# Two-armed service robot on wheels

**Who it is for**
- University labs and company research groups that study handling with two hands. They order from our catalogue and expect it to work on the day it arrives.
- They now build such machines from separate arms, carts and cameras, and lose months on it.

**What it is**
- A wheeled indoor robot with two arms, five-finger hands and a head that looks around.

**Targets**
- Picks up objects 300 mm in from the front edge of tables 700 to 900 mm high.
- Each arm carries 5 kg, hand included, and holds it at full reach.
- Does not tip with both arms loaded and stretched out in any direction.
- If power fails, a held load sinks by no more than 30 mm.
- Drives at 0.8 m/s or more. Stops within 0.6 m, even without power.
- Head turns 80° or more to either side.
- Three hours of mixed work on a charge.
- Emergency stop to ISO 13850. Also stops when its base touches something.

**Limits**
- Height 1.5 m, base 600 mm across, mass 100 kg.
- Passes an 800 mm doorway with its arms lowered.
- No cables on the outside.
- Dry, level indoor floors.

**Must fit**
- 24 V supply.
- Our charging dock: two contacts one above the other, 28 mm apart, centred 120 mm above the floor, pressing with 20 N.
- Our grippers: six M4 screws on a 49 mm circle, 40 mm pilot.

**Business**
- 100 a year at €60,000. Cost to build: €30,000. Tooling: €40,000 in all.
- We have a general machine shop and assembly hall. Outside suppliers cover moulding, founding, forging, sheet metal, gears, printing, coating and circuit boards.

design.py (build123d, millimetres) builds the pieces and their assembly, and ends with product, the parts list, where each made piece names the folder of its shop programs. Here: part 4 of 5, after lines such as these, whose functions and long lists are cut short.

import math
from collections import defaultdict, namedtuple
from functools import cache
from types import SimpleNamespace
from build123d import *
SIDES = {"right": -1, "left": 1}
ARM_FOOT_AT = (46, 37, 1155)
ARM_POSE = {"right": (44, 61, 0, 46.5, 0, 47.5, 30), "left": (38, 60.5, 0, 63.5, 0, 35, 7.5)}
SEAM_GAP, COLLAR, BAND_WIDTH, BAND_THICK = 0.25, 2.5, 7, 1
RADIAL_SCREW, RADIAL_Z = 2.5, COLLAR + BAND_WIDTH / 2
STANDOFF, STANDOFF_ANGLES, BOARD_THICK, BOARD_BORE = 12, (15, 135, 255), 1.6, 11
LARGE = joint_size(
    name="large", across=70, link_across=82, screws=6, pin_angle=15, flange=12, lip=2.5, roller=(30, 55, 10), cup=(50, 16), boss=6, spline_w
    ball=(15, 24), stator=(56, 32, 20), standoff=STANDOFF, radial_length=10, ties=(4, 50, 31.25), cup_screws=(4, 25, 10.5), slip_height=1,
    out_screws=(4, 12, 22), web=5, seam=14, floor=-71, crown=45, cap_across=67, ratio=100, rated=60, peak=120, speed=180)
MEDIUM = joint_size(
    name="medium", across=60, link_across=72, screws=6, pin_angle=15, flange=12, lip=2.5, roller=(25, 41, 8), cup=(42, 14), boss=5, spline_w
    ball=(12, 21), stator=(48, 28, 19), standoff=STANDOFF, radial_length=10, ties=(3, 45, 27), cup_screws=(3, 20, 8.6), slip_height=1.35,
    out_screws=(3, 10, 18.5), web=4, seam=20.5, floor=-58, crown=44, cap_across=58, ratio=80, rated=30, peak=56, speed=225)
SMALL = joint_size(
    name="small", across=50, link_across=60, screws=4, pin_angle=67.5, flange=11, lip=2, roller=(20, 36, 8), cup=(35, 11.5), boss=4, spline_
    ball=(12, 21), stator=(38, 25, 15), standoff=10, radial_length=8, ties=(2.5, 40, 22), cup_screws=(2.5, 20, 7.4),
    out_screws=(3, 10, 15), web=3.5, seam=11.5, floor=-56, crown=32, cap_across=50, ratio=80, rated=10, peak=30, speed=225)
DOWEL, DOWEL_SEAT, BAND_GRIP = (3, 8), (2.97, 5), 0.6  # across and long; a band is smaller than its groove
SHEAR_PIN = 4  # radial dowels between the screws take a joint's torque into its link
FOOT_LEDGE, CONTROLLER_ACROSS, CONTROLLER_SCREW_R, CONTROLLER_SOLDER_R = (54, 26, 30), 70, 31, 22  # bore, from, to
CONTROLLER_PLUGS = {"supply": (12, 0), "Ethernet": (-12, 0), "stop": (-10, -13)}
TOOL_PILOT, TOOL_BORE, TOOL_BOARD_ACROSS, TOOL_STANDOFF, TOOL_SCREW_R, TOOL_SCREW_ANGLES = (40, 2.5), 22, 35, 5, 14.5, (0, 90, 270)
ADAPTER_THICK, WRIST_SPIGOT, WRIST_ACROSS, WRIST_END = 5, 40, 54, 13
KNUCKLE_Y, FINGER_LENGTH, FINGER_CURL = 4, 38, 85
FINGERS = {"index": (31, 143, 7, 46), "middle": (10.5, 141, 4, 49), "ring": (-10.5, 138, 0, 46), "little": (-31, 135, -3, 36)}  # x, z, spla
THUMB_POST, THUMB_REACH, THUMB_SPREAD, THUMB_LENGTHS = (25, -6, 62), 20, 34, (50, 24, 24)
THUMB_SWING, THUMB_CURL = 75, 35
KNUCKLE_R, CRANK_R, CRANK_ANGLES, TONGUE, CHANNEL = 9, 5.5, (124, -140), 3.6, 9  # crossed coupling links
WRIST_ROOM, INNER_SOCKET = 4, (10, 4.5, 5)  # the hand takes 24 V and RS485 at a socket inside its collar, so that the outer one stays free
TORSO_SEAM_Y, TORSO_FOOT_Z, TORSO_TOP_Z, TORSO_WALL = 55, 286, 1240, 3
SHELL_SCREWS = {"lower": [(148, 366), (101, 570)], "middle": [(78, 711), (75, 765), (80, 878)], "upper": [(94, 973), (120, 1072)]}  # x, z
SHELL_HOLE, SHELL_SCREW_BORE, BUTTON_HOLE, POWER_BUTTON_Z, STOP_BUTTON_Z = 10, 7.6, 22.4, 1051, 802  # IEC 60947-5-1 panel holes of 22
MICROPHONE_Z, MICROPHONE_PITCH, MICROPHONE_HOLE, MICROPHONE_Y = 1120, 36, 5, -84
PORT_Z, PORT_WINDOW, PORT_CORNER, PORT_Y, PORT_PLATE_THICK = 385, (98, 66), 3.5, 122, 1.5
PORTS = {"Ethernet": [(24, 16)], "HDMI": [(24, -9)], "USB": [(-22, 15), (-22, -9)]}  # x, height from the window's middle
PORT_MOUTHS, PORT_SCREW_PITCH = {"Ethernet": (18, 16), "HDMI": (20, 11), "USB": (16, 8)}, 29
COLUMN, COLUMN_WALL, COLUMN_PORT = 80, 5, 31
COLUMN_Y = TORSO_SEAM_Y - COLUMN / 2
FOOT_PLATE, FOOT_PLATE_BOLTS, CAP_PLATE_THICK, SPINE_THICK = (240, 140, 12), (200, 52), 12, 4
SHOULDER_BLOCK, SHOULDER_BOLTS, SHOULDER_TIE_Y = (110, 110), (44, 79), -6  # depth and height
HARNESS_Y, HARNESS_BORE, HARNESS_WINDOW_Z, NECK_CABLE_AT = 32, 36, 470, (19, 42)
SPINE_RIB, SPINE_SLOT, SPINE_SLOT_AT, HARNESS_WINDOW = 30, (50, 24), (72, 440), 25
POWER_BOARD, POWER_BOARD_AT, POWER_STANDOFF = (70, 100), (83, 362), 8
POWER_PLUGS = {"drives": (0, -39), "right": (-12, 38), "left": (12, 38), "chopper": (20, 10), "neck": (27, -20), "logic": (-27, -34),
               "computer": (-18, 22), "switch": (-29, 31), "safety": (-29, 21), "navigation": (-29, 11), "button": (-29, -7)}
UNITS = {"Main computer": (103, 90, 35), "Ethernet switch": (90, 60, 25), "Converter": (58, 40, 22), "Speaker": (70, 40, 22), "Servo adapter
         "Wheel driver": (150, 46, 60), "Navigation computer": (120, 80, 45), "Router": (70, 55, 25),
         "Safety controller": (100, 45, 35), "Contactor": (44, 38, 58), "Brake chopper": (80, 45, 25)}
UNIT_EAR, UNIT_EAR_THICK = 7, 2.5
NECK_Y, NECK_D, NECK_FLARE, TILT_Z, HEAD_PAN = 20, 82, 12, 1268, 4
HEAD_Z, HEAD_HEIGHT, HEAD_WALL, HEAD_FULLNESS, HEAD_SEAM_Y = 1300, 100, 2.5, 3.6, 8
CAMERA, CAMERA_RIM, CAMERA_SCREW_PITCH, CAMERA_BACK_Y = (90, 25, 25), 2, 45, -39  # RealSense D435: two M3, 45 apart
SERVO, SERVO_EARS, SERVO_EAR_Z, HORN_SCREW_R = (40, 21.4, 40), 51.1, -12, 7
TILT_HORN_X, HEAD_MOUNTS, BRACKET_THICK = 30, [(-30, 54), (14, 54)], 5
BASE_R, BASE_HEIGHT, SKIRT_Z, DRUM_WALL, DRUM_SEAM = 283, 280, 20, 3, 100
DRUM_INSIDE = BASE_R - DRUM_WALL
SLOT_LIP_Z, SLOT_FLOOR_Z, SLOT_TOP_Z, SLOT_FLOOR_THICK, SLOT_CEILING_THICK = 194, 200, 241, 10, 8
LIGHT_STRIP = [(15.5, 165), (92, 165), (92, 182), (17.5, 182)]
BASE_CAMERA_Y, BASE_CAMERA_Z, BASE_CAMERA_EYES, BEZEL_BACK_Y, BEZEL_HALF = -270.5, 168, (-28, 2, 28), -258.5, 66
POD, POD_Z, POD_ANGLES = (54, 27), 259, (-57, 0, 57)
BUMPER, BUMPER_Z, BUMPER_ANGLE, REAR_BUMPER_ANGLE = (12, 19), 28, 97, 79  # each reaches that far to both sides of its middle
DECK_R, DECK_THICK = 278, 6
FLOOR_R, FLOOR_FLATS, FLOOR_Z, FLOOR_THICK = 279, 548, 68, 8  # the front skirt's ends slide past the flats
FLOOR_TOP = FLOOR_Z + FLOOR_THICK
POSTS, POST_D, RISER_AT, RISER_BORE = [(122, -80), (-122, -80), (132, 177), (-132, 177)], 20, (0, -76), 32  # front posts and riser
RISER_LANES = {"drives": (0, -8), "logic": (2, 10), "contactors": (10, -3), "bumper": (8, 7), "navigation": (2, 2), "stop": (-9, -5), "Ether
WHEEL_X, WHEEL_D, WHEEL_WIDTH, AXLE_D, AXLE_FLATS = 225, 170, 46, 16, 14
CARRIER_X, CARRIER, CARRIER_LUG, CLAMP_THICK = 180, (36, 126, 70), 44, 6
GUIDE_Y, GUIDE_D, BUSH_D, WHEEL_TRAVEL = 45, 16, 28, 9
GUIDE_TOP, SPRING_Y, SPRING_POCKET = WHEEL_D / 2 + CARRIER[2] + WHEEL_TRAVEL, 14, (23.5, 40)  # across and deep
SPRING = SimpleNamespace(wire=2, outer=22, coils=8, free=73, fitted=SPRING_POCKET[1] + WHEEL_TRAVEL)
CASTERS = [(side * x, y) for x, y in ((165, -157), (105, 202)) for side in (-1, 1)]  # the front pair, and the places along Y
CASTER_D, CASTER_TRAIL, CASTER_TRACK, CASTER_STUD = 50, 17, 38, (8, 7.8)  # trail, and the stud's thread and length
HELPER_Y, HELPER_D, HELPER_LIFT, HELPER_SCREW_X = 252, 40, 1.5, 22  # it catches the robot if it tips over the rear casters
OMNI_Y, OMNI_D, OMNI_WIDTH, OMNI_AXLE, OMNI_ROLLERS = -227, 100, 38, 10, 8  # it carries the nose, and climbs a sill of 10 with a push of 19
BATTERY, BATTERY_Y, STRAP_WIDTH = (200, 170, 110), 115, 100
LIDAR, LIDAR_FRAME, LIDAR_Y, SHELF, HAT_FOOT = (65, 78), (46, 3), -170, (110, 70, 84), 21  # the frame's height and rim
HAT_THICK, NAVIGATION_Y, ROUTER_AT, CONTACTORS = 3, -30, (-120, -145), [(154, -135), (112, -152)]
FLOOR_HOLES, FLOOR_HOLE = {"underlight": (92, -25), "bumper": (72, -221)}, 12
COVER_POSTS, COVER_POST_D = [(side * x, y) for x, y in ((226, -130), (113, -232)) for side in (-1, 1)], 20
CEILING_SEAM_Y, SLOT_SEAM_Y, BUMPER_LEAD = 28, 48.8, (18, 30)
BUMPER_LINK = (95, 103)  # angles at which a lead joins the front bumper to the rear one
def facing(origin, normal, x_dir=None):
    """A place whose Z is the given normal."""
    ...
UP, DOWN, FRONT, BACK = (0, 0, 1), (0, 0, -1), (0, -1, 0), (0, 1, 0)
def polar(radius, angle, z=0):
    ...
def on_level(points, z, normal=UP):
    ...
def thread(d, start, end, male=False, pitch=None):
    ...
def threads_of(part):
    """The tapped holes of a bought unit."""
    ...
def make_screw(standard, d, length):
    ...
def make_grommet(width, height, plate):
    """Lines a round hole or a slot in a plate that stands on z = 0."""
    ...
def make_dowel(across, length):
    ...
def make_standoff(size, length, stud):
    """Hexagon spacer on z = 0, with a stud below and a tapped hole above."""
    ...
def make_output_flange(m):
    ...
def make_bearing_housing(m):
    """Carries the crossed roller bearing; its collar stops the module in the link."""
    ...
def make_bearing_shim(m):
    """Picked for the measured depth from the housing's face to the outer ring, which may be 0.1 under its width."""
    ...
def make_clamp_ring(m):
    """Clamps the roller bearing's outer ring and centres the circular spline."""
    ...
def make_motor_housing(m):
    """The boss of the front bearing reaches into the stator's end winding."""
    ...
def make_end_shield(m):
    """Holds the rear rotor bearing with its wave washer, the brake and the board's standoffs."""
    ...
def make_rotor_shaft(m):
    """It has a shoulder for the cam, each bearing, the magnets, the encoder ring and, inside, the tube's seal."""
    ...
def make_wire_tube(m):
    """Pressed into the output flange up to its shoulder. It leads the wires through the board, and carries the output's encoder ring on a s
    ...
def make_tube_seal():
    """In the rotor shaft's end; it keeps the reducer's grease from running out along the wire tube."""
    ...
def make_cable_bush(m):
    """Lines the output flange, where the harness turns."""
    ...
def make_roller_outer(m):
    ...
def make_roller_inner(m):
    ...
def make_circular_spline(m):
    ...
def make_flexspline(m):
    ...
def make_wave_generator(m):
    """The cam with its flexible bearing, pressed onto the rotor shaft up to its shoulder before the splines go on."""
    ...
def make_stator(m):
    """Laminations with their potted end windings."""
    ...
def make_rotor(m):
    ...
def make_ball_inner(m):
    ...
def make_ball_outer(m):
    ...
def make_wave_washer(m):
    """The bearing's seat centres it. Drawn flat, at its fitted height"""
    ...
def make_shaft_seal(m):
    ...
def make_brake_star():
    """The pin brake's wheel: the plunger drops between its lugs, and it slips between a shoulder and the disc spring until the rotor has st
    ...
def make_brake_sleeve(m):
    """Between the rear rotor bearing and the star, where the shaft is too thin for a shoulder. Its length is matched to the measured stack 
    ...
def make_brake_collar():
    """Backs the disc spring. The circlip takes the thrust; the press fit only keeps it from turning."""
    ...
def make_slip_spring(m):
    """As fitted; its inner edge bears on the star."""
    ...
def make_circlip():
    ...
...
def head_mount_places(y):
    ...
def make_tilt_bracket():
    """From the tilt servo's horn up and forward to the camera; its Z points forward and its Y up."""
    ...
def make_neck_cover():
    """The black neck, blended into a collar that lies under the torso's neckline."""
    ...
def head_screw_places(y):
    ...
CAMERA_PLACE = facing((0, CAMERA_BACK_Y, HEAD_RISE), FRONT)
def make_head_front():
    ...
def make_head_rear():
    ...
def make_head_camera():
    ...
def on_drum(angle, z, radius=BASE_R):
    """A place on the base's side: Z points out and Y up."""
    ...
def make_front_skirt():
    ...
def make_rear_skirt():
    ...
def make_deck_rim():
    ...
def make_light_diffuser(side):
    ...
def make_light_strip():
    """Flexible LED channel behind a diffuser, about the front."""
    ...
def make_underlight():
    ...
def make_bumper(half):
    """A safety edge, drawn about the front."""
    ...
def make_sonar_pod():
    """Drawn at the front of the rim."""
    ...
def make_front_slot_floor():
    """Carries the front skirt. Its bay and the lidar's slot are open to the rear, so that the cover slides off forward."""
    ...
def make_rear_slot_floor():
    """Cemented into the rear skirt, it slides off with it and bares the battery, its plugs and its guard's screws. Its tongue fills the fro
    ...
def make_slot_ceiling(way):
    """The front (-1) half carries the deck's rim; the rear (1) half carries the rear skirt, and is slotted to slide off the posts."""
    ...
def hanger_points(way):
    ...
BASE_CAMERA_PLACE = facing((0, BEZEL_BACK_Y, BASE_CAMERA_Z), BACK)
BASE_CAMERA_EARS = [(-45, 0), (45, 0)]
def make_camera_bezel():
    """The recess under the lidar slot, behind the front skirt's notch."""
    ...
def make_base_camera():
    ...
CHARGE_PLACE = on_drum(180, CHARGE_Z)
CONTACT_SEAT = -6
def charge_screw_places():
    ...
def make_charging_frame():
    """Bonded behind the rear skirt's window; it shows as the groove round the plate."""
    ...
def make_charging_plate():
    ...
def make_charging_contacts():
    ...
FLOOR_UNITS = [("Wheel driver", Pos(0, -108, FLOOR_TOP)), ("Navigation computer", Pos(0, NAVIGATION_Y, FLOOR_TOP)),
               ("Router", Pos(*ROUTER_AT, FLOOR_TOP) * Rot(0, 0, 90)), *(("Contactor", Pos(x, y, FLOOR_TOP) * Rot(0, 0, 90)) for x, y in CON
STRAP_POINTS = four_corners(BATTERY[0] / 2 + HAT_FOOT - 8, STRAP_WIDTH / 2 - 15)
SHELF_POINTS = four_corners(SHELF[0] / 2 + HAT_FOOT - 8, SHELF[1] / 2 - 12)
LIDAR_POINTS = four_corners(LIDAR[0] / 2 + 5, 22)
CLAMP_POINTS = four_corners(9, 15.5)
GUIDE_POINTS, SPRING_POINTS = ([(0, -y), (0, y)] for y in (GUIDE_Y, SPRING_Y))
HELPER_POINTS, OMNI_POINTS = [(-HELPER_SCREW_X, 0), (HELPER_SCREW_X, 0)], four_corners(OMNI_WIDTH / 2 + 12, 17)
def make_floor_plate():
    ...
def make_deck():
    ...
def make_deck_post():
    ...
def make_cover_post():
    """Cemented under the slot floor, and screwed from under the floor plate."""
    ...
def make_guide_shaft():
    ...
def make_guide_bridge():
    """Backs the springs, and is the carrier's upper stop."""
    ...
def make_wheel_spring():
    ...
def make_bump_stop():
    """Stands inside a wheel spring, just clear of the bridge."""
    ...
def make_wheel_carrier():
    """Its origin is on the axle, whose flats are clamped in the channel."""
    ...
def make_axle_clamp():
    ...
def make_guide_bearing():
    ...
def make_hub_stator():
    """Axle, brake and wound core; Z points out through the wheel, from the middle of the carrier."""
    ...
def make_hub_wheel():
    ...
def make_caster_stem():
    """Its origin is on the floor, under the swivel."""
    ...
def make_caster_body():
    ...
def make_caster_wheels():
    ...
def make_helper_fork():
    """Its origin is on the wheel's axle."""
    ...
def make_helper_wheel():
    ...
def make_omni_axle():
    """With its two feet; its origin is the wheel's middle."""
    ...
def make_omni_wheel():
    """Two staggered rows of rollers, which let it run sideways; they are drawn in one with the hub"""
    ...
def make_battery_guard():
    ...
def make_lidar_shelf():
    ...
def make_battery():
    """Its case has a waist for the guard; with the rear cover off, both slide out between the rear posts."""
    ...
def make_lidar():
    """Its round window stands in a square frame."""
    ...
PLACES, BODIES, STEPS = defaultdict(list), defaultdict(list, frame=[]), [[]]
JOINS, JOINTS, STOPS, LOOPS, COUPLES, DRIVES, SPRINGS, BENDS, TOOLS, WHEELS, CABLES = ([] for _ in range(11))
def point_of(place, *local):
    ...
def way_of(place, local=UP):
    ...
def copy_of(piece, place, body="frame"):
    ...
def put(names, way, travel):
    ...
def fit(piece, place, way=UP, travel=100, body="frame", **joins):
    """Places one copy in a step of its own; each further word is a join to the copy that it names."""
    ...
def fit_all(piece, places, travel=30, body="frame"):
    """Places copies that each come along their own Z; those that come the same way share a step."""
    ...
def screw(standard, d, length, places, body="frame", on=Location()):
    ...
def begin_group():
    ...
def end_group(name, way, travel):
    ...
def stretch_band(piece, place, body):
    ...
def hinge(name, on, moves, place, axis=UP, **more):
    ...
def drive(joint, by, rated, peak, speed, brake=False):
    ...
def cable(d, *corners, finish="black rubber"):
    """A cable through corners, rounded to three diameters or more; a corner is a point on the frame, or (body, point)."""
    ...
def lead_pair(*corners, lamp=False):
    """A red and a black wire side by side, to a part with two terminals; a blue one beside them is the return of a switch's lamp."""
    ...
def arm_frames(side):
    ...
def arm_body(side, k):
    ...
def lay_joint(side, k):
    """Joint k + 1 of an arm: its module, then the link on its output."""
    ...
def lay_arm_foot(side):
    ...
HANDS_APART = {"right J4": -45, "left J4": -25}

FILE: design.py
def lay_hand(side):
    wrist, hand, thumb_side, curl = arm_frames(side)[7], arm_body(side, 7), -SIDES[side], (1, 0, 0)
    collar = wrist * Rot(0, 0, 90 - 90 * thumb_side)
    fit("Hand adapter", collar, way_of(wrist), 20, hand)
    screw("ISO7380", 4, 10, tool_bolt_places(ADAPTER_THICK / 2), hand, wrist)
    parts, board = [copy_of(f"Palm {side}", wrist, hand)], SMALL.flange + SMALL.web + TOOL_STANDOFF + BOARD_THICK - TOOL_FACE
    cable(3, *[(hand, point_of(wrist, 0, 0, z)) for z in (board, WRIST_END + WRIST_ROOM + INNER_SOCKET[2])])

    def segment(piece, name, on, place, axis=curl, **more):
        parts.append(copy_of(piece, place, name))
        hinge(name, on, name, place, axis, **more)
        return parts[-1]

    def couple(piece, name, before, after, place, length):
        parts.append(copy_of(piece, place, name))
        hinge(name, before, name, place * Pos(TONGUE, *crank_point(0)), curl)
        LOOPS.append({"between": [name, after], "at": point_of(place, TONGUE, *crank_point(1, length)), "axis": way_of(place, curl)})

    for finger, (*_, tip) in FINGERS.items():
        name, place = f"{side} {finger} finger", wrist * knuckle_place(finger, thumb_side)
        drive(name, (parts[0], segment("Finger root", name, hand, place, range=[0, FINGER_CURL])), 0.85, 1.2, 260, brake=True)
        segment(f"Finger tip {tip}", f"{name} tip", name, place * Pos(0, 0, FINGER_LENGTH))
        couple("Finger link", f"{name} link", hand, f"{name} tip", place, FINGER_LENGTH)
    name, post = f"{side} thumb", wrist * Pos(thumb_side * THUMB_POST[0], *THUMB_POST[1:]) * Rot(0, 0, -90 * thumb_side)
    root, swing = post * thumb_root_place(), f"{name} swing"
    middle = root * Pos(0, 0, THUMB_LENGTHS[0])
    drive(swing, (parts[0], segment("Thumb post", swing, hand, post, (0, 0, -thumb_side), range=[0, THUMB_SWING])), 1, 1.4, 107, brake=True)
    drive(name, (parts[-1], segment("Thumb root", name, swing, root, range=[0, THUMB_CURL], after={**HANDS_APART, swing: THUMB_SWING})), 1.5, 2, 70, brake=True)
    segment("Thumb middle", f"{name} middle", name, middle)
    segment("Thumb tip", f"{name} tip", f"{name} middle", middle * Pos(0, 0, THUMB_LENGTHS[1]))
    couple("Thumb link long", f"{name} long link", swing, f"{name} middle", root, THUMB_LENGTHS[0])
    couple("Thumb link short", f"{name} short link", name, f"{name} tip", middle * Pos(-(TONGUE + CHANNEL) / 2, 0), THUMB_LENGTHS[1])
    STEPS[-1].append({"put": parts, "path": [way_of(wrist, (0, 0, WRIST_END - ADAPTER_THICK + 0.3)), way_of(wrist, (0, 100, 0))]})
    screw("ISO10642", RADIAL_SCREW, 10, wrist_screw_places(WRIST_ACROSS / 2 - BAND_THICK), hand, collar)
    stretch_band("Wrist band", collar * Pos(0, 0, (ADAPTER_THICK + WRIST_END) / 2), hand)


def lay_unit(name, place, length=8):
    fit(name, place, way_of(place), 70)
    screw("ISO4762", 3, length, unit_ears(name, place, UNIT_EAR_THICK))


def lay_drive_wheel(side, floor):
    x, carrier_body, wheel_body = SIDES[side] * CARRIER_X, f"{side} suspension", f"{side} wheel"
    axle, hub = Pos(x, 0, WHEEL_D / 2), facing((x, 0, WHEEL_D / 2), (SIDES[side], 0, 0))
    begin_group()
    carrier = fit("Wheel carrier", axle, body=carrier_body)
    bearings = fit_all("Guide bearing", [axle * place for place in on_level(GUIDE_POINTS, 0)], 80, carrier_body)
    JOINS.extend([bearing, carrier, "glue"] for bearing in bearings)
    motor = put([copy_of("Hub motor stator", hub, carrier_body), copy_of("Hub motor wheel", hub, wheel_body)], DOWN, 40)
    fit("Axle clamp", axle * Pos(0, 0, -AXLE_FLATS / 2 - CLAMP_THICK), DOWN, 30, carrier_body)
    screw("ISO4762", 5, 16, on_level(CLAMP_POINTS, -AXLE_FLATS / 2 - CLAMP_THICK, DOWN), carrier_body, axle)
    end_group(wheel_body, UP, 120)
    fit_all("Guide shaft", [Pos(x, y, FLOOR_TOP) for _, y in GUIDE_POINTS], 100)
    screw("ISO4762", 6, 20, on_level(GUIDE_POINTS, FLOOR_Z, DOWN), on=Pos(x, 0))
    seat = GUIDE_TOP - SPRING.fitted
    bump_stops = [fit("Bump stop", Pos(x, y, seat), body=carrier_body, glue=carrier) for _, y in SPRING_POINTS]
    for _, y in SPRING_POINTS:
        SPRINGS.append({"copy": fit("Wheel spring", Pos(x, y, seat)), "from": ["frame", [x, y, GUIDE_TOP]], "to": [carrier_body, [x, y, seat]]})
    bridge = fit("Guide bridge", Pos(x, 0, GUIDE_TOP))
    BENDS.extend([stop, bridge] for stop in bump_stops)
    screw("ISO4762", 6, 16, on_level(GUIDE_POINTS, GUIDE_TOP + CLAMP_THICK), on=Pos(x, 0))
    JOINTS.append({"name": carrier_body, "type": "slide", "on": "frame", "moves": carrier_body, "at": [x, GUIDE_Y, WHEEL_D / 2], "axis": UP,
                   "range": [-WHEEL_TRAVEL, WHEEL_TRAVEL]})
    STOPS.extend([{"joint": carrier_body, "at": -WHEEL_TRAVEL, "between": [carrier, floor]}, {"joint": carrier_body, "at": WHEEL_TRAVEL, "between": [carrier, bridge]}])
    hinge(wheel_body, carrier_body, wheel_body, Pos(SIDES[side] * WHEEL_X, 0, WHEEL_D / 2), (1, 0, 0))
    drive(wheel_body, motor, 8, 20, round(math.degrees(1000 / (WHEEL_D / 2))), brake=True)
    WHEELS.append([wheel_body, motor[1]])


def lay_chassis():
    floor = fit("Floor plate", Pos(0, 0, FLOOR_Z))
    for k, (x, y) in enumerate(CASTERS, 1):
        swivel, wheel, axle = f"caster {k}", f"caster wheel {k}", facing((x, y + CASTER_TRAIL, CASTER_D / 2), (1, 0, 0))
        parts = put([copy_of("Caster stem", Pos(x, y)), copy_of("Caster body", Pos(x, y), swivel), copy_of("Caster wheels", axle, wheel)], DOWN, 20)
        hinge(swivel, "frame", swivel, Pos(x, y, FLOOR_Z - 20))
        hinge(wheel, swivel, wheel, axle)
        WHEELS.append([wheel, parts[2]])
    for holder, piece, axle, points in (("Helper fork", "Helper wheel", (0, HELPER_Y, HELPER_D / 2 + HELPER_LIFT), HELPER_POINTS),
                                        ("Omni wheel axle", "Omni wheel", (0, OMNI_Y, OMNI_D / 2), OMNI_POINTS)):
        put([copy_of(holder, Pos(axle)), copy_of(piece, facing(axle, (1, 0, 0)), piece.lower())], DOWN, 50)
        screw("ISO4762", 5, 10, on_level(points, FLOOR_Z - 3, DOWN), on=Pos(0, axle[1]))
        hinge(piece.lower(), "frame", piece.lower(), Pos(axle), (1, 0, 0))
    WHEELS.append(["omni wheel", *BODIES["omni wheel"]])
    fit("Underlight", Pos(0, 0, FLOOR_Z), DOWN, glue=floor)
    for side in SIDES:
        lay_drive_wheel(side, floor)
    fit("Battery", Pos(0, BATTERY_Y, FLOOR_TOP), UP, 130)
    fit("Battery guard", Pos(0, BATTERY_Y, FLOOR_TOP), UP, 130)
    screw("ISO4762", 5, 10, on_level(STRAP_POINTS, FLOOR_TOP + HAT_THICK), on=Pos(0, BATTERY_Y))
    for name, place in FLOOR_UNITS:
        lay_unit(name, place)
    shelf = Pos(0, LIDAR_Y, FLOOR_TOP)
    fit("Lidar shelf", shelf)
    screw("ISO4762", 5, 10, on_level(SHELF_POINTS, HAT_THICK), on=shelf)
    fit("Lidar", shelf * Pos(0, 0, SHELF[2]))
    screw("ISO4762", 3, 6, on_level(LIDAR_POINTS, SHELF[2] + 3), on=shelf)
    fit_all("Deck post", on_level(POSTS, FLOOR_TOP), 130)
    screw("ISO4762", 6, 20, on_level(POSTS, FLOOR_Z, DOWN))
    fit_all("Floor grommet", on_level(FLOOR_HOLES.values(), FLOOR_Z))


def lay_base_cover():
    here, ceiling_place, hanger_z = Location(), Pos(0, 0, SLOT_TOP_Z), SLOT_TOP_Z + SLOT_CEILING_THICK
    begin_group()
    ceiling = fit("Slot ceiling front", ceiling_place)
    rim = fit("Deck rim", here, UP, glue=ceiling)
    for angle in POD_ANGLES:
        fit("Sonar pod", Rot(0, 0, angle), polar(1, angle - 90), 30, glue=rim)
    fit_all("Cover hanger", on_level(hanger_points(-1), hanger_z), 50)
    fit("Deck", Pos(0, 0, BASE_HEIGHT - DECK_THICK))
    fit("Deck grommet", Pos(*RISER_AT, BASE_HEIGHT - DECK_THICK))
    screw("ISO10642", 4, 12, on_level(hanger_points(-1), BASE_HEIGHT))
    end_group("deck", UP, 100)
    screw("ISO10642", 6, 16, on_level(POSTS, BASE_HEIGHT))

    begin_group()
    floor = fit("Slot floor front", Pos(0, 0, SLOT_FLOOR_Z - SLOT_FLOOR_THICK))
    front = fit("Front skirt", here, DOWN, 200, glue=floor)
    for side, sign in SIDES.items():
        middle = sign * (LIGHT_STRIP[2][0] + LIGHT_STRIP[3][0]) / 2
        fit(f"Light diffuser {side}", here, polar(1, middle - 90), 30, glue=front)
        fit("Light strip", Rot(0, 0, middle), polar(1, middle + 90), 30, glue=front)
    fit("Camera bezel", here, DOWN, 200, glue=front)
    fit("Bumper", here, DOWN, 40, glue=front)
    fit("Base camera", BASE_CAMERA_PLACE, BACK, 30)
    screw("TAPPING", 2.9, 9.5, on_level(BASE_CAMERA_EARS, 2), on=BASE_CAMERA_PLACE)
    for place in on_level(COVER_POSTS, FLOOR_TOP):
        fit("Cover post", place, DOWN, 30, glue=floor)
    end_group("front cover", FRONT, 300)
    screw("ISO4762", 6, 20, on_level(COVER_POSTS, FLOOR_Z, DOWN))

    begin_group()
    ceiling = fit("Slot ceiling rear", ceiling_place)
    rear = fit("Rear skirt", here, BACK, glue=ceiling)
    fit("Slot floor rear", Pos(0, 0, SLOT_FLOOR_Z - SLOT_CEILING_THICK), DOWN, 200, glue=rear)
    fit("Rear bumper", Rot(0, 0, 180), DOWN, 40, glue=rear)
    fit("Charging frame", here, FRONT, glue=rear)
    fit("Charging plate", here, BACK, 20)
    screw("TAPPING", 2.2, 6.5, charge_screw_places())
    fit("Charging contacts", CHARGE_PLACE, FRONT, 30)
    screw("ISO10642", 3, 12, [CHARGE_PLACE])
    fit_all("Cover hanger", on_level(hanger_points(1), hanger_z), 50)
    end_group("rear cover", BACK, 240)
    screw("ISO10642", 4, 12, on_level(hanger_points(1), BASE_HEIGHT))


def lay_torso_frame():
    begin_group()
    fit("Column", Location())
    fit("Foot plate", Pos(0, 0, BASE_HEIGHT), DOWN)
    screw("ISO10642", 8, 30, on_level(COLUMN_PORTS, BASE_HEIGHT, DOWN))
    end_group("column", UP, 50)
    screw("ISO4762", 6, 20, on_level(FOOT_PLATE_POINTS, COLUMN_FOOT_Z))
    fit("Spine plate", SPINE_PLACE, BACK)
    screw("ISO4762", 4, 10, spine_screw_places(TORSO_SEAM_Y + SPINE_THICK))
    fit_all("Spine grommet", [SPINE_PLACE * Pos(point) for point in SPINE_SLOT_POINTS])
    fit_all("Column grommet", [window * Pos(0, 0, -COLUMN_WALL) for window in COLUMN_WINDOWS])
    fit("Cap plate", Pos(0, 0, COLUMN_TOP_Z))
    screw("ISO10642", 8, 30, on_level(COLUMN_PORTS, BLOCK_FOOT_Z))
    fit("Shoulder block", Location())
    screw("ISO4762", 8, 30, on_level(BLOCK_BOLT_POINTS, COLUMN_TOP_Z, DOWN))
    screw("ISO4762", 8, 100, [Pos(0, SHOULDER_TIE_Y, COLUMN_TOP_Z + 100)])
    for name, place in SPINE_UNITS:
        lay_unit(name, place, 6)
    for name, place in COLUMN_UNITS:
        lay_unit(name, place)
    fit_all("Power board standoff", [POWER_BOARD_PLACE * Pos(point) for point in POWER_BOARD_POINTS])
    fit("Power board", POWER_BOARD_PLACE * Pos(0, 0, POWER_STANDOFF), FRONT)
    screw("ISO4762", 3, 6, on_level(POWER_BOARD_POINTS, POWER_STANDOFF + BOARD_THICK), on=POWER_BOARD_PLACE)


def lay_button(piece, place):
    """A panel button on its gasket, with its nut and a second gasket behind the shell."""
    out, back = way_of(place), way_of(place, DOWN)
    fit("Button gasket", place * Pos(0, 0, -0.15), out, 20)
    fit(piece, place * Pos(0, 0, 0.85), out, 50)
    fit("Button gasket", place * Pos(0, 0, -TORSO_WALL - 0.85), back, 160)
    fit("Button nut", place * Pos(0, 0, -TORSO_WALL - 0.85), back, 160)


def lay_torso_shells():
    here, plate = Location(), port_place(PORT_Y - PORT_PLATE_THICK)
    begin_group()
    shell = fit("Front shell", here)
    for piece in ["Microphone mount", *(f"Boss rail {tier} {side}" for tier in SHELL_SCREWS for side in SIDES)]:
        fit(piece, here, BACK, 160, glue=shell)
    fit("Microphone array", microphone_place(), BACK, 160)
    screw("TAPPING", 2.2, 6.5, on_level([(-MICROPHONE_PITCH, 0), (MICROPHONE_PITCH, 0)], 1.6), on=microphone_place())
    lay_button("Power button", on_torso(-1, POWER_BUTTON_Z))
    end_group("chest", FRONT, 200)
    begin_group()
    shell = fit("Rear shell", here)
    for piece in ["Port well", *(f"Rear frame {tier}" for tier in SHELL_SCREWS), *(f"Shoulder insert {side}" for side in SIDES)]:
        fit(piece, here, FRONT, glue=shell)
    fit("Port plate", plate, FRONT)
    screw("TAPPING", 2.9, 9.5, on_level(port_plate_points(), 0, DOWN), on=plate)
    for kind, points in PORTS.items():
        for x, y in points:
            fit(f"{kind} socket", plate * Pos(-x, y), FRONT)
            screw("ISO7380", 3, 6, on_level([(way * PORT_SCREW_PITCH / 2 - x, y) for way in (-1, 1)], PORT_PLATE_THICK), on=plate)
    lay_button("Stop button", on_torso(1, STOP_BUTTON_Z))
    end_group("back", BACK, 150)
    screw("TAPPING", 3.5, 19, [facing((x, TORSO_SEAM_Y + SPINE_THICK + 3, z), BACK) for x, z in shell_screw_points()])


HEAD_PLACE = Pos(0, NECK_Y, TILT_Z) * Rot(0, 0, HEAD_PAN)


def lay_head():
    head, horn, tilt = HEAD_PLACE, HEAD_PLACE * Pos(0, 0, -PAN_HORN_DROP), HEAD_PLACE * TILT_SERVO_PLACE
    drive("head pan", put([copy_of("Neck servo case", PAN_SERVO_PLACE), copy_of("Neck servo horn", horn, "neck")], UP, 40), 2, 4.4, 330)
    screw("ISO4762", 2.5, 8, servo_ear_places(SERVO_EAR_Z + 2.5), on=PAN_SERVO_PLACE)
    fit("Pan bracket", head, UP, 40, "neck")
    screw("ISO4762", 3, 8, horn_screw_places(BRACKET_THICK), "neck", horn)
    drive("head tilt", put([copy_of("Neck servo case", tilt, "neck"), copy_of("Neck servo horn", tilt, "head")], way_of(tilt), 40), 2, 4.4, 330)
    screw("ISO4762", 2.5, 8, servo_ear_places(SERVO_EAR_Z + 2.5), "neck", tilt)
    fit("Neck cover", Location(), UP, 130)
    screw("ISO4762", 3, 8, on_level(NECK_SCREW_POINTS, BLOCK_TOP_Z + 3))
    begin_group()
    fit("Tilt bracket", head * TILT_BRACKET_PLACE, body="head")
    fit("Head camera", head * CAMERA_PLACE, way_of(head, FRONT), 30, "head")
    screw("ISO4762", 3, 8, camera_screw_places(CAMERA_BACK_Y + BRACKET_THICK), "head", head)
    end_group("camera mount", UP, 80)
    screw("ISO4762", 3, 8, horn_screw_places(BRACKET_THICK), "head", tilt)
    fit("Head front", head, way_of(head, FRONT), 90, "head")
    screw("TAPPING", 2.9, 13, head_mount_places(CAMERA_BACK_Y + BRACKET_THICK), "head", head)
    fit("Head rear", head, way_of(head, BACK), 90, "head")
    screw("TAPPING", 2.2, 9.5, head_screw_places(HEAD_SEAM_Y + 3), "head", head)
    hinge("head pan", "frame", "neck", horn, range=[-90 - HEAD_PAN, 90 - HEAD_PAN])
    hinge("head tilt", "neck", "head", tilt, DOWN, range=[-30, 10])


def riser(lane, *levels):
    """Points of a cable's way up through the deck."""
    return [(RISER_AT[0] + RISER_LANES[lane][0], RISER_AT[1] + RISER_LANES[lane][1], z) for z in levels]


def power_plug(name, y):
    """A cable's end on the power board, and its first corner, straight in front of it."""
    x, z = (a + b for a, b in zip(POWER_BOARD_AT, POWER_PLUGS[name]))
    return (x, TORSO_SEAM_Y - POWER_STANDOFF - BOARD_THICK, z), (x, y, z)


def safety_terminal(x):
    """A cable's end under the safety controller, and its first corner."""
    y, z = COLUMN_Y - COLUMN / 2 - UNITS["Safety controller"][2] + 4, COLUMN_LEVELS["Safety controller"] - UNITS["Safety controller"][0] / 2
    return (x, y, z), (x, y, z - 30)


def lay_base_cables():
    computer_top, driver_top, router_top, contactor_top = (FLOOR_TOP + UNITS[name][2] for name in ("Navigation computer", "Wheel driver", "Router", "Contactor"))
    battery_front, battery_back, ports = BATTERY_Y - BATTERY[1] / 2, BATTERY_Y + BATTERY[1] / 2, NAVIGATION_Y - 10
    red, grey, yellow = ({"finish": f"{colour} plastic"} for colour in ("red", "grey", "yellow"))
    stud = lambda k, along, level: [(CONTACTORS[k][0], CONTACTORS[k][1] + along, z) for z in (contactor_top, level)]
    cable(6, (10, BASE_R + CONTACT_SEAT - 6, 135), (10, battery_back, 135), **red)  # charging contacts to battery
    cable(8, (92, battery_front, 166), (92, -100, 166), *stud(0, 10, 166)[::-1], **red)  # battery to the two contactors, in series
    cable(6, *stud(0, -10, 158), *stud(1, -14, 158)[::-1], **red)
    cable(6, *stud(1, 0, 157), (50, -122, 157), (50, -122, driver_top), **red)  # drive rail to the wheel driver
    cable(8, *stud(1, 12, 163), *riser("drives", 163, 323), *power_plug("drives", -84)[::-1], **red)  # drive rail to the power board
    cable(4, (2, battery_front, 160), *riser("logic", 160, 330), *power_plug("logic", -35)[::-1], **red)  # battery to the main relay
    cable(4, *safety_terminal(11), *riser("contactors", 540, 147), (90, -92, 147), (142, -122, 147), (142, -122, contactor_top), **yellow)  # coils and mirror contacts
    cable(4, (135, -143, 120), (131, -143, 120), **yellow)
    cable(2, *safety_terminal(-11), *riser("stop", 540, 165), (-9, -95, 150), (-9, -95, driver_top), **yellow)  # stop line to the wheel driver
    x, y = FLOOR_HOLES["bumper"]
    cable(3, *safety_terminal(0), *riser("bumper", 540, 141), (82, -70, 141), (82, -140, 141), (82, -200, 100), (x, y, 100), (x, y, BUMPER_LEAD[1]),
          point_of(on_drum(*BUMPER_LEAD), 0, 0), **yellow)
    front, rear = ([point_of(on_drum(angle, BUMPER_LEAD[1]), 0, 0, z) for z in (0, -18)] for angle in BUMPER_LINK)
    cable(3, *front, *rear[::-1], **yellow)  # front bumper to rear bumper, with a plug for taking the rear cover off
    for side, sign in SIDES.items():
        axle = (f"{side} suspension", (sign * (CARRIER_X - CARRIER[0] / 2), 0, WHEEL_D / 2))
        cable(5, axle, (sign * (CARRIER_X - 38), 0, WHEEL_D / 2), (sign * 107, -20, 125), (sign * 107, -108, 125), (sign * 75, -108, 125))  # hub motor phases, brake and encoder
        strip = point_of(on_drum(sign * 30, 173, DRUM_INSIDE - 4), 0, 0)
        lead_pair((sign * 60, -60, 110), (sign * 88, -60, 110), (sign * 88, -170, 110), (sign * 88, -180, 173), (sign * 112, -184, 173), strip)  # light strip
    x, y = FLOOR_HOLES["underlight"]
    lead_pair((60, y, 100), (x, y, 100), (x, y, 54), (114, -34, 54), (114, -34, FLOOR_Z - 4))
    x, y = ROUTER_AT
    for start, level, way in (
        (35, 172, [(70, -90, 172), (70, LIDAR_Y, 172), (LIDAR[0] / 2, LIDAR_Y, 172)]),  # lidar
        (43, 177, [(80, -90, 177), (80, -190, 177), (45, -208, BASE_CAMERA_Z), (30, BEZEL_BACK_Y + 10, BASE_CAMERA_Z)]),  # base camera
        (-35, 156, [(-60, -108, 156), (-60, -108, driver_top)]),  # wheel driver's bus
        (-25, 148, [(x, y - 7, 148), (x, y - 7, router_top)]),  # router
    ):
        cable(3, (start, ports, computer_top), (start, ports, level), *way, **grey)
    cable(3, *power_plug("navigation", -74), *riser("navigation", 373, 142), (2, -48, 142), (2, -48, computer_top), **red)
    cable(4, (x, y + 7, router_top), (x, y + 7, 164), *riser("Ethernet", 164, 350), (-82, -40, 350), (-82, TORSO_SEAM_Y - UNITS["Ethernet switch"][2], 350), **grey)  # router to switch
    loft = SLOT_TOP_Z + SLOT_CEILING_THICK + 10
    pods = [point_of(on_drum(angle, POD_Z), 0, 0, -16) for angle in POD_ANGLES]
    cable(2, (-10, ports, computer_top), (-10, ports, 150), *riser("sonar", 176, loft), (-30, -67, loft), pods[1], **grey)  # sonar bus
    for pod in pods[::2]:
        cable(2, (math.copysign(15, pod[0]), *pods[1][1:]), (pod[0] / 2, -150, loft), pod, **grey)


def lay_torso_cables():
    red, grey, yellow = ({"finish": f"{colour} plastic"} for colour in ("red", "grey", "yellow"))
    switch, tray = TORSO_SEAM_Y - UNITS["Ethernet switch"][2], TORSO_SEAM_Y + SPINE_THICK
    low, high, flank = HARNESS_WINDOW_Z, HARNESS_WINDOW_Z + 50, UNITS["Safety controller"][1] / 2
    for side, sign in SIDES.items():
        plug = {name: point_of(arm_foot_place(side), x, y, FOOT_LEDGE[1] - STANDOFF - BOARD_THICK) for name, (x, y) in CONTROLLER_PLUGS.items()}
        network = [(-82, y, 370 - 6 * sign) for y in (switch, -62)]
        for d, start, rise, y, end, look in ((5, power_plug(side, -62), -4, 40, "supply", red), (4, network, 4, 33, "Ethernet", grey)):
            cable(d, *start, (4 * sign, -62, low + rise), (4 * sign, y, low + rise), (4 * sign, y, plug[end][2]), plug[end], **look)
        cable(2, *safety_terminal(5 * sign), (3 * sign, -54, high + 32), (3 * sign, -40, high + 7), (3 * sign, 0, high + 7), (10 * sign, 28, high + 20), (10 * sign, 28, ARM_FOOT_AT[2]), plug["stop"], **yellow)
    cable(3, *power_plug("safety", -72), (18, -68, 560), *safety_terminal(18)[::-1], **red)
    cable(5, *power_plug("chopper", -20), (101, -20, 430), (45, -40, 540), (45, -40, 585), (flank, -40, 585), **red)
    cable(3, *power_plug("switch", -34), (-60, -34, 393), (-60, switch, 393), **red)
    cable(3, *power_plug("computer", 22), (83, 22, 388), (83, 22, 440), (83, tray + 12, 440), (95, tray + 12, 389), **red)  # logic rail to the 19 V converter
    cable(3, *power_plug("neck", -29), (-46, -29, 342), (-46, -20, 415), (-86, -10, 440), (-86, tray + 12, 440), (-84, tray + 12, 389), **red)  # drive rail to the 12 V converter
    cable(2, (flank, -45, 700), (45, -45, 700), (45, tray + 25, 660), (35, tray + 25, 620), (35, tray + 25, 540), **yellow)  # stop signal and reset, to the computer
    cable(3, (72, tray + 15, 389), (72, tray + 15, 420), (40, tray + 15, 430), (40, tray + 15, 450), **red)  # 19 V to the computer
    cable(4, (-51.5, tray + 18, 470), (-72, tray + 18, 470), (-72, tray + 18, 440), (-70, 40, 440), (-70, 40, 409), **grey)  # computer to switch
    for kind, points in PORTS.items():
        for x, z in points:
            reach = tray + (20 if z > 0 else 10)
            to_switch = [(x, reach, 436), (-20, tray + 28, 436), (-79, tray + 28, 436), (-79, 40, 436), (-79, 40, 409)]
            cable(4, (x, PORT_Y - PORT_PLATE_THICK - 26, PORT_Z + z), (x, reach, PORT_Z + z), *(to_switch if kind == "Ethernet" else [(x, reach, 450)]), **grey)
    adapter_side, _, adapter_top = point_of(SERVO_ADAPTER_PLACE, *(-size / 2 for size in UNITS["Servo adapter"][:2]))
    cable(3, (-50, tray + 8, 355), (adapter_side, tray + 8, 355), **red)  # 12 V to the servo adapter
    cable(4, (0, tray + 8, 450), (0, tray + 8, adapter_top), **grey)  # computer to servo adapter
    stop, button = point_of(on_torso(1, STOP_BUTTON_Z), 0, 0, -30), point_of(on_torso(-1, POWER_BUTTON_Z), 0, 0, -30)
    for sign in SIDES.values():  # each of the stop button's contacts has a way of its own
        lead_pair((sign * flank, -42, 783), (sign * 47, -42, 783), (sign * 47, *stop[1:]), (sign * 10, *stop[1:]))
    lead_pair(*power_plug("button", -52), (28, -30, 500), (28, -30, 1020), (9, *button[1:]), lamp=True)
    cable(4, (-51.5, tray + 10, 525), (-62, tray + 10, 525), (-56, tray + 10, 620), (-48, -30, 640), (-28, -30, 680), (-28, -30, 1080), (-10, -60, MICROPHONE_Z),
          (-10, MICROPHONE_Y + 6, MICROPHONE_Z), **grey)  # computer to microphones
    lead_pair((10, MICROPHONE_Y + 6, MICROPHONE_Z), (14, -50, MICROPHONE_Z), (14, -50, 1060), (14, -36, 1035), (14, -36, 1015))  # speaker
    (x, y), servo_top = NECK_CABLE_AT, BLOCK_TOP_Z - SERVO_EAR_Z - 4
    for d, shift, start, ends in (
        (3, -2.5, [(-10, tray + 4, adapter_top), (-10, tray + 4, 395), (-40, tray + 4, 405), (-58, tray + 12, 420), (-58, tray + 12, 445), (-50, -45, 445)],
         [(12, 47, 1236), (3, 47, 1233), (3, 47, servo_top)]),  # 12 V and bus to the pan servo
        (3.5, 2.5, [(45, tray + 15, 540), (50, tray + 15, 620), (48, -55, 620)],
         [("neck", point_of(HEAD_PLACE, 5, 22, 15)), ("head", point_of(HEAD_PLACE, -42, 15, HEAD_RISE)), ("head", point_of(HEAD_PLACE, -42, CAMERA_BACK_Y, HEAD_RISE))]),  # camera
    ):
        cable(d, *start, (shift, -55, high), (shift, 22, high), (shift, 22, 1110), (x - 9 + shift, 25, 1142), (x + shift, y, 1170), (x + shift, y, 1226), *ends, **grey)
    cable(2, (-6, 46, servo_top), (-8, 46, 1236), ("neck", point_of(HEAD_PLACE, -26, 5, -20)), ("neck", point_of(HEAD_PLACE, -24, 0, 5)),
          ("neck", point_of(HEAD_PLACE, TILT_HORN_X - SERVO[2], 0, 5)), **grey)  # pan servo to tilt servo


def lay_out():
    lay_chassis()
    lay_base_cover()
    lay_torso_frame()
    lay_head()
    for side in SIDES:
        lay_arm_foot(side)
    lay_torso_shells()
    for side in reversed(SIDES):
        for k in range(1, 7):
            lay_joint(side, k)
        lay_hand(side)
    lay_base_cables()
    lay_torso_cables()


def copies(piece, part):
    return [place * part for place in PLACES[piece]]


def arm_move(side, angles, grip=0):
    """Joint values for an arm, from its angles off the straight arm and the share by which its hand is closed."""
    move = {f"{side} J{k + 1}": angle - drawn for k, (angle, drawn) in enumerate(zip(angles, ARM_POSE[side]))}
    move.update({f"{side} {finger} finger": grip * FINGER_CURL for finger in FINGERS})
    return {**move, f"{side} thumb swing": min(1, 2 * grip) * THUMB_SWING, f"{side} thumb": grip * THUMB_CURL / 2}


def made(folder, material, finish, **more):
    return {"folder": folder, "material": material, "finish": finish, **more}


def bought(name, finish=None, grams=None, **more):
    return {"bought": name, **({"finish": finish} if finish else {}), **({"grams": grams} if grams else {}), **more}


def spacer_threads(size, length, stud):
    return [*threads_of(make_standoff(size, length, stud)), thread(size, (0, 0, 0), (0, 0, -stud), male=True)]

WHITE, PEARL, DARK = "#f2f2f3 paint", "#dde2e4 paint", "#3c3c3e paint"
HUB_MOTOR = "hub servo motor 24 V 250 W with encoder, spring-applied brake of 4 N m with hand release, and tyre 170 x 46"
OMNI_WHEEL = "double omni wheel 100 x 38, 60 kg, on an axle with two feet"
CASTER = "twin-wheel swivel castor 50 with M8 stem, 50 kg"
NECK_SERVO = "serial bus servo 12 V, 4.4 N m stall"
SPRING_BRAKE = "spring-applied brake 28 x 7, 24 V 3 W, 0.2 N m"
SOLENOID = "brake solenoid with sprung plunger, 24 V 1.5 W"
HAND = "five-finger hand Inspire RH56 with six lead screw actuators and their driver, 24 V 2 A, RS485"
HANGER = BASE_HEIGHT - DECK_THICK - SLOT_TOP_Z - SLOT_CEILING_THICK
BUTTON_THREAD = [thread(22, (0, 0, 0), (0, 0, -16), male=True, pitch=1)]
READY, REACH, CARRY = (45, 35, 0, 35, 0, 15, 0), (30, 75, 75, 70, -40, -30, 60), (20, 80, 85, 110, -40, -42, 45)

if __name__ == "__main__":
    lay_out()
    assembly = Compound(children=[
        *copies("Floor plate", make_floor_plate()),  # Floor plate
        *copies("Deck", make_deck()),  # Deck
        *copies("Deck post", make_deck_post()),  # Deck post
        *copies("Cover post", make_cover_post()),  # Cover post
        *copies("Floor grommet", make_grommet(FLOOR_HOLE, FLOOR_HOLE, FLOOR_THICK)),  # Floor grommet
        *copies("Deck grommet", make_grommet(RISER_BORE, RISER_BORE, DECK_THICK)),  # Deck grommet
        *copies("Column grommet", make_grommet(HARNESS_WINDOW, HARNESS_WINDOW, COLUMN_WALL)),  # Column grommet
        *copies("Spine grommet", make_grommet(*SPINE_SLOT, SPINE_THICK)),  # Spine grommet
        *copies("Guide shaft", make_guide_shaft()),  # Guide shaft
        *copies("Guide bridge", make_guide_bridge()),  # Guide bridge
        *copies("Wheel spring", make_wheel_spring()),  # Wheel spring
        *copies("Bump stop", make_bump_stop()),  # Bump stop
        *copies("Wheel carrier", make_wheel_carrier()),  # Wheel carrier
        *copies("Axle clamp", make_axle_clamp()),  # Axle clamp
        *copies("Guide bearing", make_guide_bearing()),  # Guide bearing
        *copies("Hub motor stator", make_hub_stator()),  # Hub motor stator
        *copies("Hub motor wheel", make_hub_wheel()),  # Hub motor wheel
        *copies("Caster stem", make_caster_stem()),  # Caster stem
        *copies("Caster body", make_caster_body()),  # Caster body
        *copies("Caster wheels", make_caster_wheels()),  # Caster wheels
        *copies("Helper fork", make_helper_fork()),  # Helper fork
        *copies("Helper wheel", make_helper_wheel()),  # Helper wheel
        *copies("Omni wheel axle", make_omni_axle()),  # Omni wheel axle
        *copies("Omni wheel", make_omni_wheel()),  # Omni wheel
        *copies("Battery", make_battery()),  # Battery
        *copies("Battery guard", make_battery_guard()),  # Battery guard
        *copies("Lidar shelf", make_lidar_shelf()),  # Lidar shelf
        *copies("Lidar", make_lidar()),  # Lidar
        *copies("Wheel driver", make_unit("Wheel driver")),  # Wheel driver
        *copies("Navigation computer", make_unit("Navigation computer")),  # Navigation computer
        *copies("Router", make_unit("Router")),  # Router
        *copies("Contactor", make_unit("Contactor")),  # Contactor
        *copies("Underlight", make_underlight()),  # Underlight
        *copies("Front skirt", make_front_skirt()),  # Front skirt
        *copies("Rear skirt", make_rear_skirt()),  # Rear skirt
        *copies("Deck rim", make_deck_rim()),  # Deck rim
        *copies("Slot floor front", make_front_slot_floor()),  # Slot floor front
        *copies("Slot floor rear", make_rear_slot_floor()),  # Slot floor rear
        *copies("Slot ceiling front", make_slot_ceiling(-1)),  # Slot ceiling front
        *copies("Slot ceiling rear", make_slot_ceiling(1)),  # Slot ceiling rear
        *copies("Light diffuser right", make_light_diffuser("right")),  # Light diffuser right
        *copies("Light diffuser left", make_light_diffuser("left")),  # Light diffuser left
        *copies("Light strip", make_light_strip()),  # Light strip
        *copies("Bumper", make_bumper(BUMPER_ANGLE)),  # Bumper
        *copies("Rear bumper", make_bumper(REAR_BUMPER_ANGLE)),  # Rear bumper
        *copies("Sonar pod", make_sonar_pod()),  # Sonar pod
        *copies("Camera bezel", make_camera_bezel()),  # Camera bezel
        *copies("Base camera", make_base_camera()),  # Base camera
        *copies("Charging frame", make_charging_frame()),  # Charging frame
        *copies("Charging plate", make_charging_plate()),  # Charging plate
        *copies("Charging contacts", make_charging_contacts()),  # Charging contacts
        *copies("Cover hanger", make_standoff(4, HANGER, 8)),  # Cover hanger
        *copies("Foot plate", make_foot_plate()),  # Foot plate
        *copies("Column", make_column()),  # Column
        *copies("Cap plate", make_cap_plate()),  # Cap plate
        *copies("Shoulder block", make_shoulder_block()),  # Shoulder block
        *copies("Spine plate", make_spine_plate()),  # Spine plate
        *copies("Main computer", make_unit("Main computer")),  # Main computer
        *copies("Ethernet switch", make_unit("Ethernet switch")),  # Ethernet switch
        *copies("Converter", make_unit("Converter")),  # Converter
        *copies("Servo adapter", make_unit("Servo adapter")),  # Servo adapter
        *copies("Speaker", make_unit("Speaker")),  # Speaker
        *copies("Brake chopper", make_unit("Brake chopper")),  # Brake chopper
        *copies("Safety controller", make_unit("Safety controller")),  # Safety controller
        *copies("Power board", make_power_board()),  # Power board
        *copies("Power board standoff", make_standoff(3, POWER_STANDOFF, 3)),  # Power board standoff
        *copies("Front shell", make_front_shell()),  # Front shell
        *copies("Rear shell", make_rear_shell()),  # Rear shell
        *copies("Rear frame lower", make_rear_frame("lower")),  # Rear frame lower
        *copies("Boss rail lower right", make_right_boss_rail("lower")),  # Boss rail lower right
        *copies("Boss rail lower left", make_left_boss_rail("lower")),  # Boss rail lower left
        *copies("Rear frame middle", make_rear_frame("middle")),  # Rear frame middle
        *copies("Boss rail middle right", make_right_boss_rail("middle")),  # Boss rail middle right
        *copies("Boss rail middle left", make_left_boss_rail("middle")),  # Boss rail middle left
        *copies("Rear frame upper", make_rear_frame("upper")),  # Rear frame upper
        *copies("Boss rail upper right", make_right_boss_rail("upper")),  # Boss rail upper right
        *copies("Boss rail upper left", make_left_boss_rail("upper")),  # Boss rail upper left
        *copies("Microphone mount", make_microphone_mount()),  # Microphone mount
        *copies("Shoulder insert right", make_right_shoulder_insert()),  # Shoulder insert right
        *copies("Shoulder insert left", make_left_shoulder_insert()),  # Shoulder insert left
        *copies("Port well", make_port_well()),  # Port well
        *copies("Port plate", make_port_plate()),  # Port plate
        *copies("Ethernet socket", make_port_socket("Ethernet")),  # Ethernet socket
        *copies("HDMI socket", make_port_socket("HDMI")),  # HDMI socket
        *copies("USB socket", make_port_socket("USB")),  # USB socket
        *copies("Microphone array", make_microphone_array()),  # Microphone array
        *copies("Power button", make_power_button()),  # Power button
        *copies("Stop button", make_stop_button()),  # Stop button
        *copies("Button nut", make_button_nut()),  # Button nut
        *copies("Button gasket", make_button_gasket()),  # Button gasket
        *copies("Neck servo case", make_servo_case()),  # Neck servo case
        *copies("Neck servo horn", make_servo_horn()),  # Neck servo horn
        *copies("Pan bracket", make_pan_bracket()),  # Pan bracket
        *copies("Tilt bracket", make_tilt_bracket()),  # Tilt bracket
        *copies("Neck cover", make_neck_cover()),  # Neck cover
        *copies("Head front", make_head_front()),  # Head front
        *copies("Head rear", make_head_rear()),  # Head rear
        *copies("Head camera", make_head_camera()),  # Head camera
        *copies("Arm foot", make_arm_foot()),  # Arm foot
        *copies("Arm controller board", make_controller_board()),  # Arm controller board
        *copies("Shoulder link", make_barrel_link(LARGE)),  # Shoulder link
        *copies("Upper arm link", make_tube_link(LARGE)),  # Upper arm link
        *copies("Elbow link", make_barrel_link(MEDIUM)),  # Elbow link
        *copies("Forearm link", make_tube_link(MEDIUM)),  # Forearm link
        *copies("Wrist link", make_barrel_link(SMALL)),  # Wrist link
        *copies("Hand link", make_tube_link(SMALL)),  # Hand link
        *copies("Output flange large", make_output_flange(LARGE)),  # Output flange large
        *copies("Bearing housing large", make_bearing_housing(LARGE)),  # Bearing housing large
        *copies("Clamp ring large", make_clamp_ring(LARGE)),  # Clamp ring large
        *copies("Bearing shim large", make_bearing_shim(LARGE)),  # Bearing shim large
        *copies("Motor housing large", make_motor_housing(LARGE)),  # Motor housing large
        *copies("End shield large", make_end_shield(LARGE)),  # End shield large
        *copies("Rotor shaft large", make_rotor_shaft(LARGE)),  # Rotor shaft large
        *copies("Wire tube large", make_wire_tube(LARGE)),  # Wire tube large
        *copies("Driver board large", make_driver_board(LARGE)),  # Driver board large
        *copies("Cable plate large", make_cable_plate(LARGE)),  # Cable plate large
        *copies("Joint cap large", make_joint_cap(LARGE)),  # Joint cap large
        *copies("Seam band large", make_seam_band(LARGE.link_across)),  # Seam band large
        *copies("Output bearing outer ring large", make_roller_outer(LARGE)),  # Output bearing outer ring large
        *copies("Output bearing inner ring large", make_roller_inner(LARGE)),  # Output bearing inner ring large
        *copies("Circular spline large", make_circular_spline(LARGE)),  # Circular spline large
        *copies("Flexspline large", make_flexspline(LARGE)),  # Flexspline large
        *copies("Wave generator large", make_wave_generator(LARGE)),  # Wave generator large
        *copies("Stator large", make_stator(LARGE)),  # Stator large
        *copies("Rotor large", make_rotor(LARGE)),  # Rotor large
        *copies("Output flange medium", make_output_flange(MEDIUM)),  # Output flange medium
        *copies("Bearing housing medium", make_bearing_housing(MEDIUM)),  # Bearing housing medium
        *copies("Clamp ring medium", make_clamp_ring(MEDIUM)),  # Clamp ring medium
        *copies("Bearing shim medium", make_bearing_shim(MEDIUM)),  # Bearing shim medium
        *copies("Motor housing medium", make_motor_housing(MEDIUM)),  # Motor housing medium
        *copies("End shield medium", make_end_shield(MEDIUM)),  # End shield medium
        *copies("Rotor shaft medium", make_rotor_shaft(MEDIUM)),  # Rotor shaft medium
        *copies("Wire tube medium", make_wire_tube(MEDIUM)),  # Wire tube medium
        *copies("Brake sleeve medium", make_brake_sleeve(MEDIUM)),  # Brake sleeve medium
        *copies("Driver board medium", make_driver_board(MEDIUM)),  # Driver board medium
        *copies("Cable plate medium", make_cable_plate(MEDIUM)),  # Cable plate medium
        *copies("Joint cap medium", make_joint_cap(MEDIUM)),  # Joint cap medium
        *copies("Seam band medium", make_seam_band(MEDIUM.link_across)),  # Seam band medium
        *copies("Output bearing outer ring medium", make_roller_outer(MEDIUM)),  # Output bearing outer ring medium
        *copies("Output bearing inner ring medium", make_roller_inner(MEDIUM)),  # Output bearing inner ring medium
        *copies("Circular spline medium", make_circular_spline(MEDIUM)),  # Circular spline medium
        *copies("Flexspline medium", make_flexspline(MEDIUM)),  # Flexspline medium
        *copies("Wave generator medium", make_wave_generator(MEDIUM)),  # Wave generator medium
        *copies("Stator medium", make_stator(MEDIUM)),  # Stator medium
        *copies("Rotor medium", make_rotor(MEDIUM)),  # Rotor medium
        *copies("Output flange small", make_output_flange(SMALL)),  # Output flange small
        *copies("Bearing housing small", make_bearing_housing(SMALL)),  # Bearing housing small
        *copies("Clamp ring small", make_clamp_ring(SMALL)),  # Clamp ring small
        *copies("Bearing shim small", make_bearing_shim(SMALL)),  # Bearing shim small
        *copies("Motor housing small", make_motor_housing(SMALL)),  # Motor housing small
        *copies("End shield small", make_end_shield(SMALL)),  # End shield small
        *copies("Rotor shaft small", make_rotor_shaft(SMALL)),  # Rotor shaft small
        *copies("Wire tube small", make_wire_tube(SMALL)),  # Wire tube small
        *copies("Driver board small", make_driver_board(SMALL)),  # Driver board small
        *copies("Cable plate small", make_cable_plate(SMALL)),  # Cable plate small
        *copies("Joint cap small", make_joint_cap(SMALL)),  # Joint cap small
        *copies("Seam band small", make_seam_band(SMALL.link_across)),  # Seam band small
        *copies("Output bearing outer ring small", make_roller_outer(SMALL)),  # Output bearing outer ring small
        *copies("Output bearing inner ring small", make_roller_inner(SMALL)),  # Output bearing inner ring small
        *copies("Circular spline small", make_circular_spline(SMALL)),  # Circular spline small
        *copies("Flexspline small", make_flexspline(SMALL)),  # Flexspline small
        *copies("Wave generator small", make_wave_generator(SMALL)),  # Wave generator small
        *copies("Stator small", make_stator(SMALL)),  # Stator small
        *copies("Rotor small", make_rotor(SMALL)),  # Rotor small
        *copies("Rotor bearing 15 outer ring", make_ball_outer(LARGE)),  # Rotor bearing 15 outer ring
        *copies("Rotor bearing 15 inner ring", make_ball_inner(LARGE)),  # Rotor bearing 15 inner ring
        *copies("Wave washer 24", make_wave_washer(LARGE)),  # Wave washer 24
        *copies("Rotor bearing 12 outer ring", make_ball_outer(SMALL)),  # Rotor bearing 12 outer ring
        *copies("Rotor bearing 12 inner ring", make_ball_inner(SMALL)),  # Rotor bearing 12 inner ring
        *copies("Wave washer 21", make_wave_washer(SMALL)),  # Wave washer 21
        *copies("Shaft seal 15", make_shaft_seal(LARGE)),  # Shaft seal 15
        *copies("Shaft seal 12", make_shaft_seal(SMALL)),  # Shaft seal 12
        *copies("Tube seal", make_tube_seal()),  # Tube seal
        *copies("Cable bush 12", make_cable_bush(LARGE)),  # Cable bush 12
        *copies("Cable bush 11", make_cable_bush(SMALL)),  # Cable bush 11
        *copies("Rotor encoder ring", make_rotor_magnet()),  # Rotor encoder ring
        *copies("Output encoder ring", make_output_magnet()),  # Output encoder ring
        *copies("Bus plug", make_bus_plug()),  # Bus plug
        *copies("Brake star", make_brake_star()),  # Brake star
        *copies("Brake spring", make_slip_spring(LARGE)),  # Brake spring
        *copies("Brake spring medium", make_slip_spring(MEDIUM)),  # Brake spring medium
        *copies("Brake collar", make_brake_collar()),  # Brake collar
        *copies("Circlip", make_circlip()),  # Circlip
        *copies("Brake solenoid", make_brake_solenoid()),  # Brake solenoid
        *copies("Brake plunger", make_brake_plunger()),  # Brake plunger
        *copies("Spring brake body", make_brake_body()),  # Spring brake body
        *copies("Spring brake disc", make_brake_disc()),  # Spring brake disc
        *copies("Board standoff 5", make_standoff(2, TOOL_STANDOFF, 2.8)),  # Board standoff 5
        *copies("Board standoff 10", make_standoff(2, SMALL.standoff, 2.8)),  # Board standoff 10
        *copies("Board standoff 12", make_standoff(2, STANDOFF, 2.8)),  # Board standoff 12
        *copies("Dowel", make_dowel(*DOWEL)),  # Dowel
        *copies("Shear pin 8", make_dowel(SHEAR_PIN, SMALL.radial_length)),  # Shear pin 8
        *copies("Shear pin 10", make_dowel(SHEAR_PIN, LARGE.radial_length)),  # Shear pin 10
        *copies("Tool flange", make_tool_flange()),  # Tool flange
        *copies("Tool board", make_tool_board()),  # Tool board
        *copies("Hand adapter", make_hand_adapter()),  # Hand adapter
        *copies("Wrist band", make_wrist_band()),  # Wrist band
        *copies("Palm right", make_palm("right")),  # Palm right
        *copies("Palm left", make_palm("left")),  # Palm left
        *copies("Finger root", make_finger_root()),  # Finger root
        *copies("Finger tip 36", make_finger_tip(36)),  # Finger tip 36
        *copies("Finger tip 46", make_finger_tip(46)),  # Finger tip 46
        *copies("Finger tip 49", make_finger_tip(49)),  # Finger tip 49
        *copies("Finger link", make_coupling_link(FINGER_LENGTH)),  # Finger link
        *copies("Thumb post", make_thumb_post()),  # Thumb post
        *copies("Thumb root", make_thumb_root()),  # Thumb root
        *copies("Thumb middle", make_thumb_middle()),  # Thumb middle
        *copies("Thumb tip", make_thumb_tip()),  # Thumb tip
        *copies("Thumb link long", make_coupling_link(THUMB_LENGTHS[0])),  # Thumb link long
        *copies("Thumb link short", make_coupling_link(THUMB_LENGTHS[1])),  # Thumb link short
        *copies("Cap screw M2x4", make_screw("ISO4762", 2, 4)),  # Cap screw M2x4
        *copies("Cap screw M2x5", make_screw("ISO4762", 2, 5)),  # Cap screw M2x5
        *copies("Cap screw M2x6", make_screw("ISO4762", 2, 6)),  # Cap screw M2x6
        *copies("Cap screw M2.5x8", make_screw("ISO4762", 2.5, 8)),  # Cap screw M2.5x8
        *copies("Cap screw M2.5x20", make_screw("ISO4762", 2.5, 20)),  # Cap screw M2.5x20
        *copies("Cap screw M2.5x40", make_screw("ISO4762", 2.5, 40)),  # Cap screw M2.5x40
        *copies("Cap screw M3x6", make_screw("ISO4762", 3, 6)),  # Cap screw M3x6
        *copies("Cap screw M3x8", make_screw("ISO4762", 3, 8)),  # Cap screw M3x8
        *copies("Cap screw M3x10", make_screw("ISO4762", 3, 10)),  # Cap screw M3x10
        *copies("Cap screw M3x20", make_screw("ISO4762", 3, 20)),  # Cap screw M3x20
        *copies("Cap screw M3x45", make_screw("ISO4762", 3, 45)),  # Cap screw M3x45
        *copies("Cap screw M4x10", make_screw("ISO4762", 4, 10)),  # Cap screw M4x10
        *copies("Cap screw M4x12", make_screw("ISO4762", 4, 12)),  # Cap screw M4x12
        *copies("Cap screw M4x25", make_screw("ISO4762", 4, 25)),  # Cap screw M4x25
        *copies("Cap screw M4x50", make_screw("ISO4762", 4, 50)),  # Cap screw M4x50
        *copies("Cap screw M5x10", make_screw("ISO4762", 5, 10)),  # Cap screw M5x10
        *copies("Cap screw M5x16", make_screw("ISO4762", 5, 16)),  # Cap screw M5x16
        *copies("Cap screw M6x16", make_screw("ISO4762", 6, 16)),  # Cap screw M6x16
        *copies("Cap screw M6x20", make_screw("ISO4762", 6, 20)),  # Cap screw M6x20
        *copies("Cap screw M8x30", make_screw("ISO4762", 8, 30)),  # Cap screw M8x30
        *copies("Cap screw M8x100", make_screw("ISO4762", 8, 100)),  # Cap screw M8x100
        *copies("Countersunk screw M2x5", make_screw("ISO10642", 2, 5)),  # Countersunk screw M2x5
        *copies("Countersunk screw M2.5x8", make_screw("ISO10642", 2.5, 8)),  # Countersunk screw M2.5x8
        *copies("Countersunk screw M2.5x10", make_screw("ISO10642", 2.5, 10)),  # Countersunk screw M2.5x10
        *copies("Countersunk screw M3x12", make_screw("ISO10642", 3, 12)),  # Countersunk screw M3x12
        *copies("Countersunk screw M4x12", make_screw("ISO10642", 4, 12)),  # Countersunk screw M4x12
        *copies("Countersunk screw M6x16", make_screw("ISO10642", 6, 16)),  # Countersunk screw M6x16
        *copies("Countersunk screw M8x30", make_screw("ISO10642", 8, 30)),  # Countersunk screw M8x30
        *copies("Button screw M3x6", make_screw("ISO7380", 3, 6)),  # Button screw M3x6
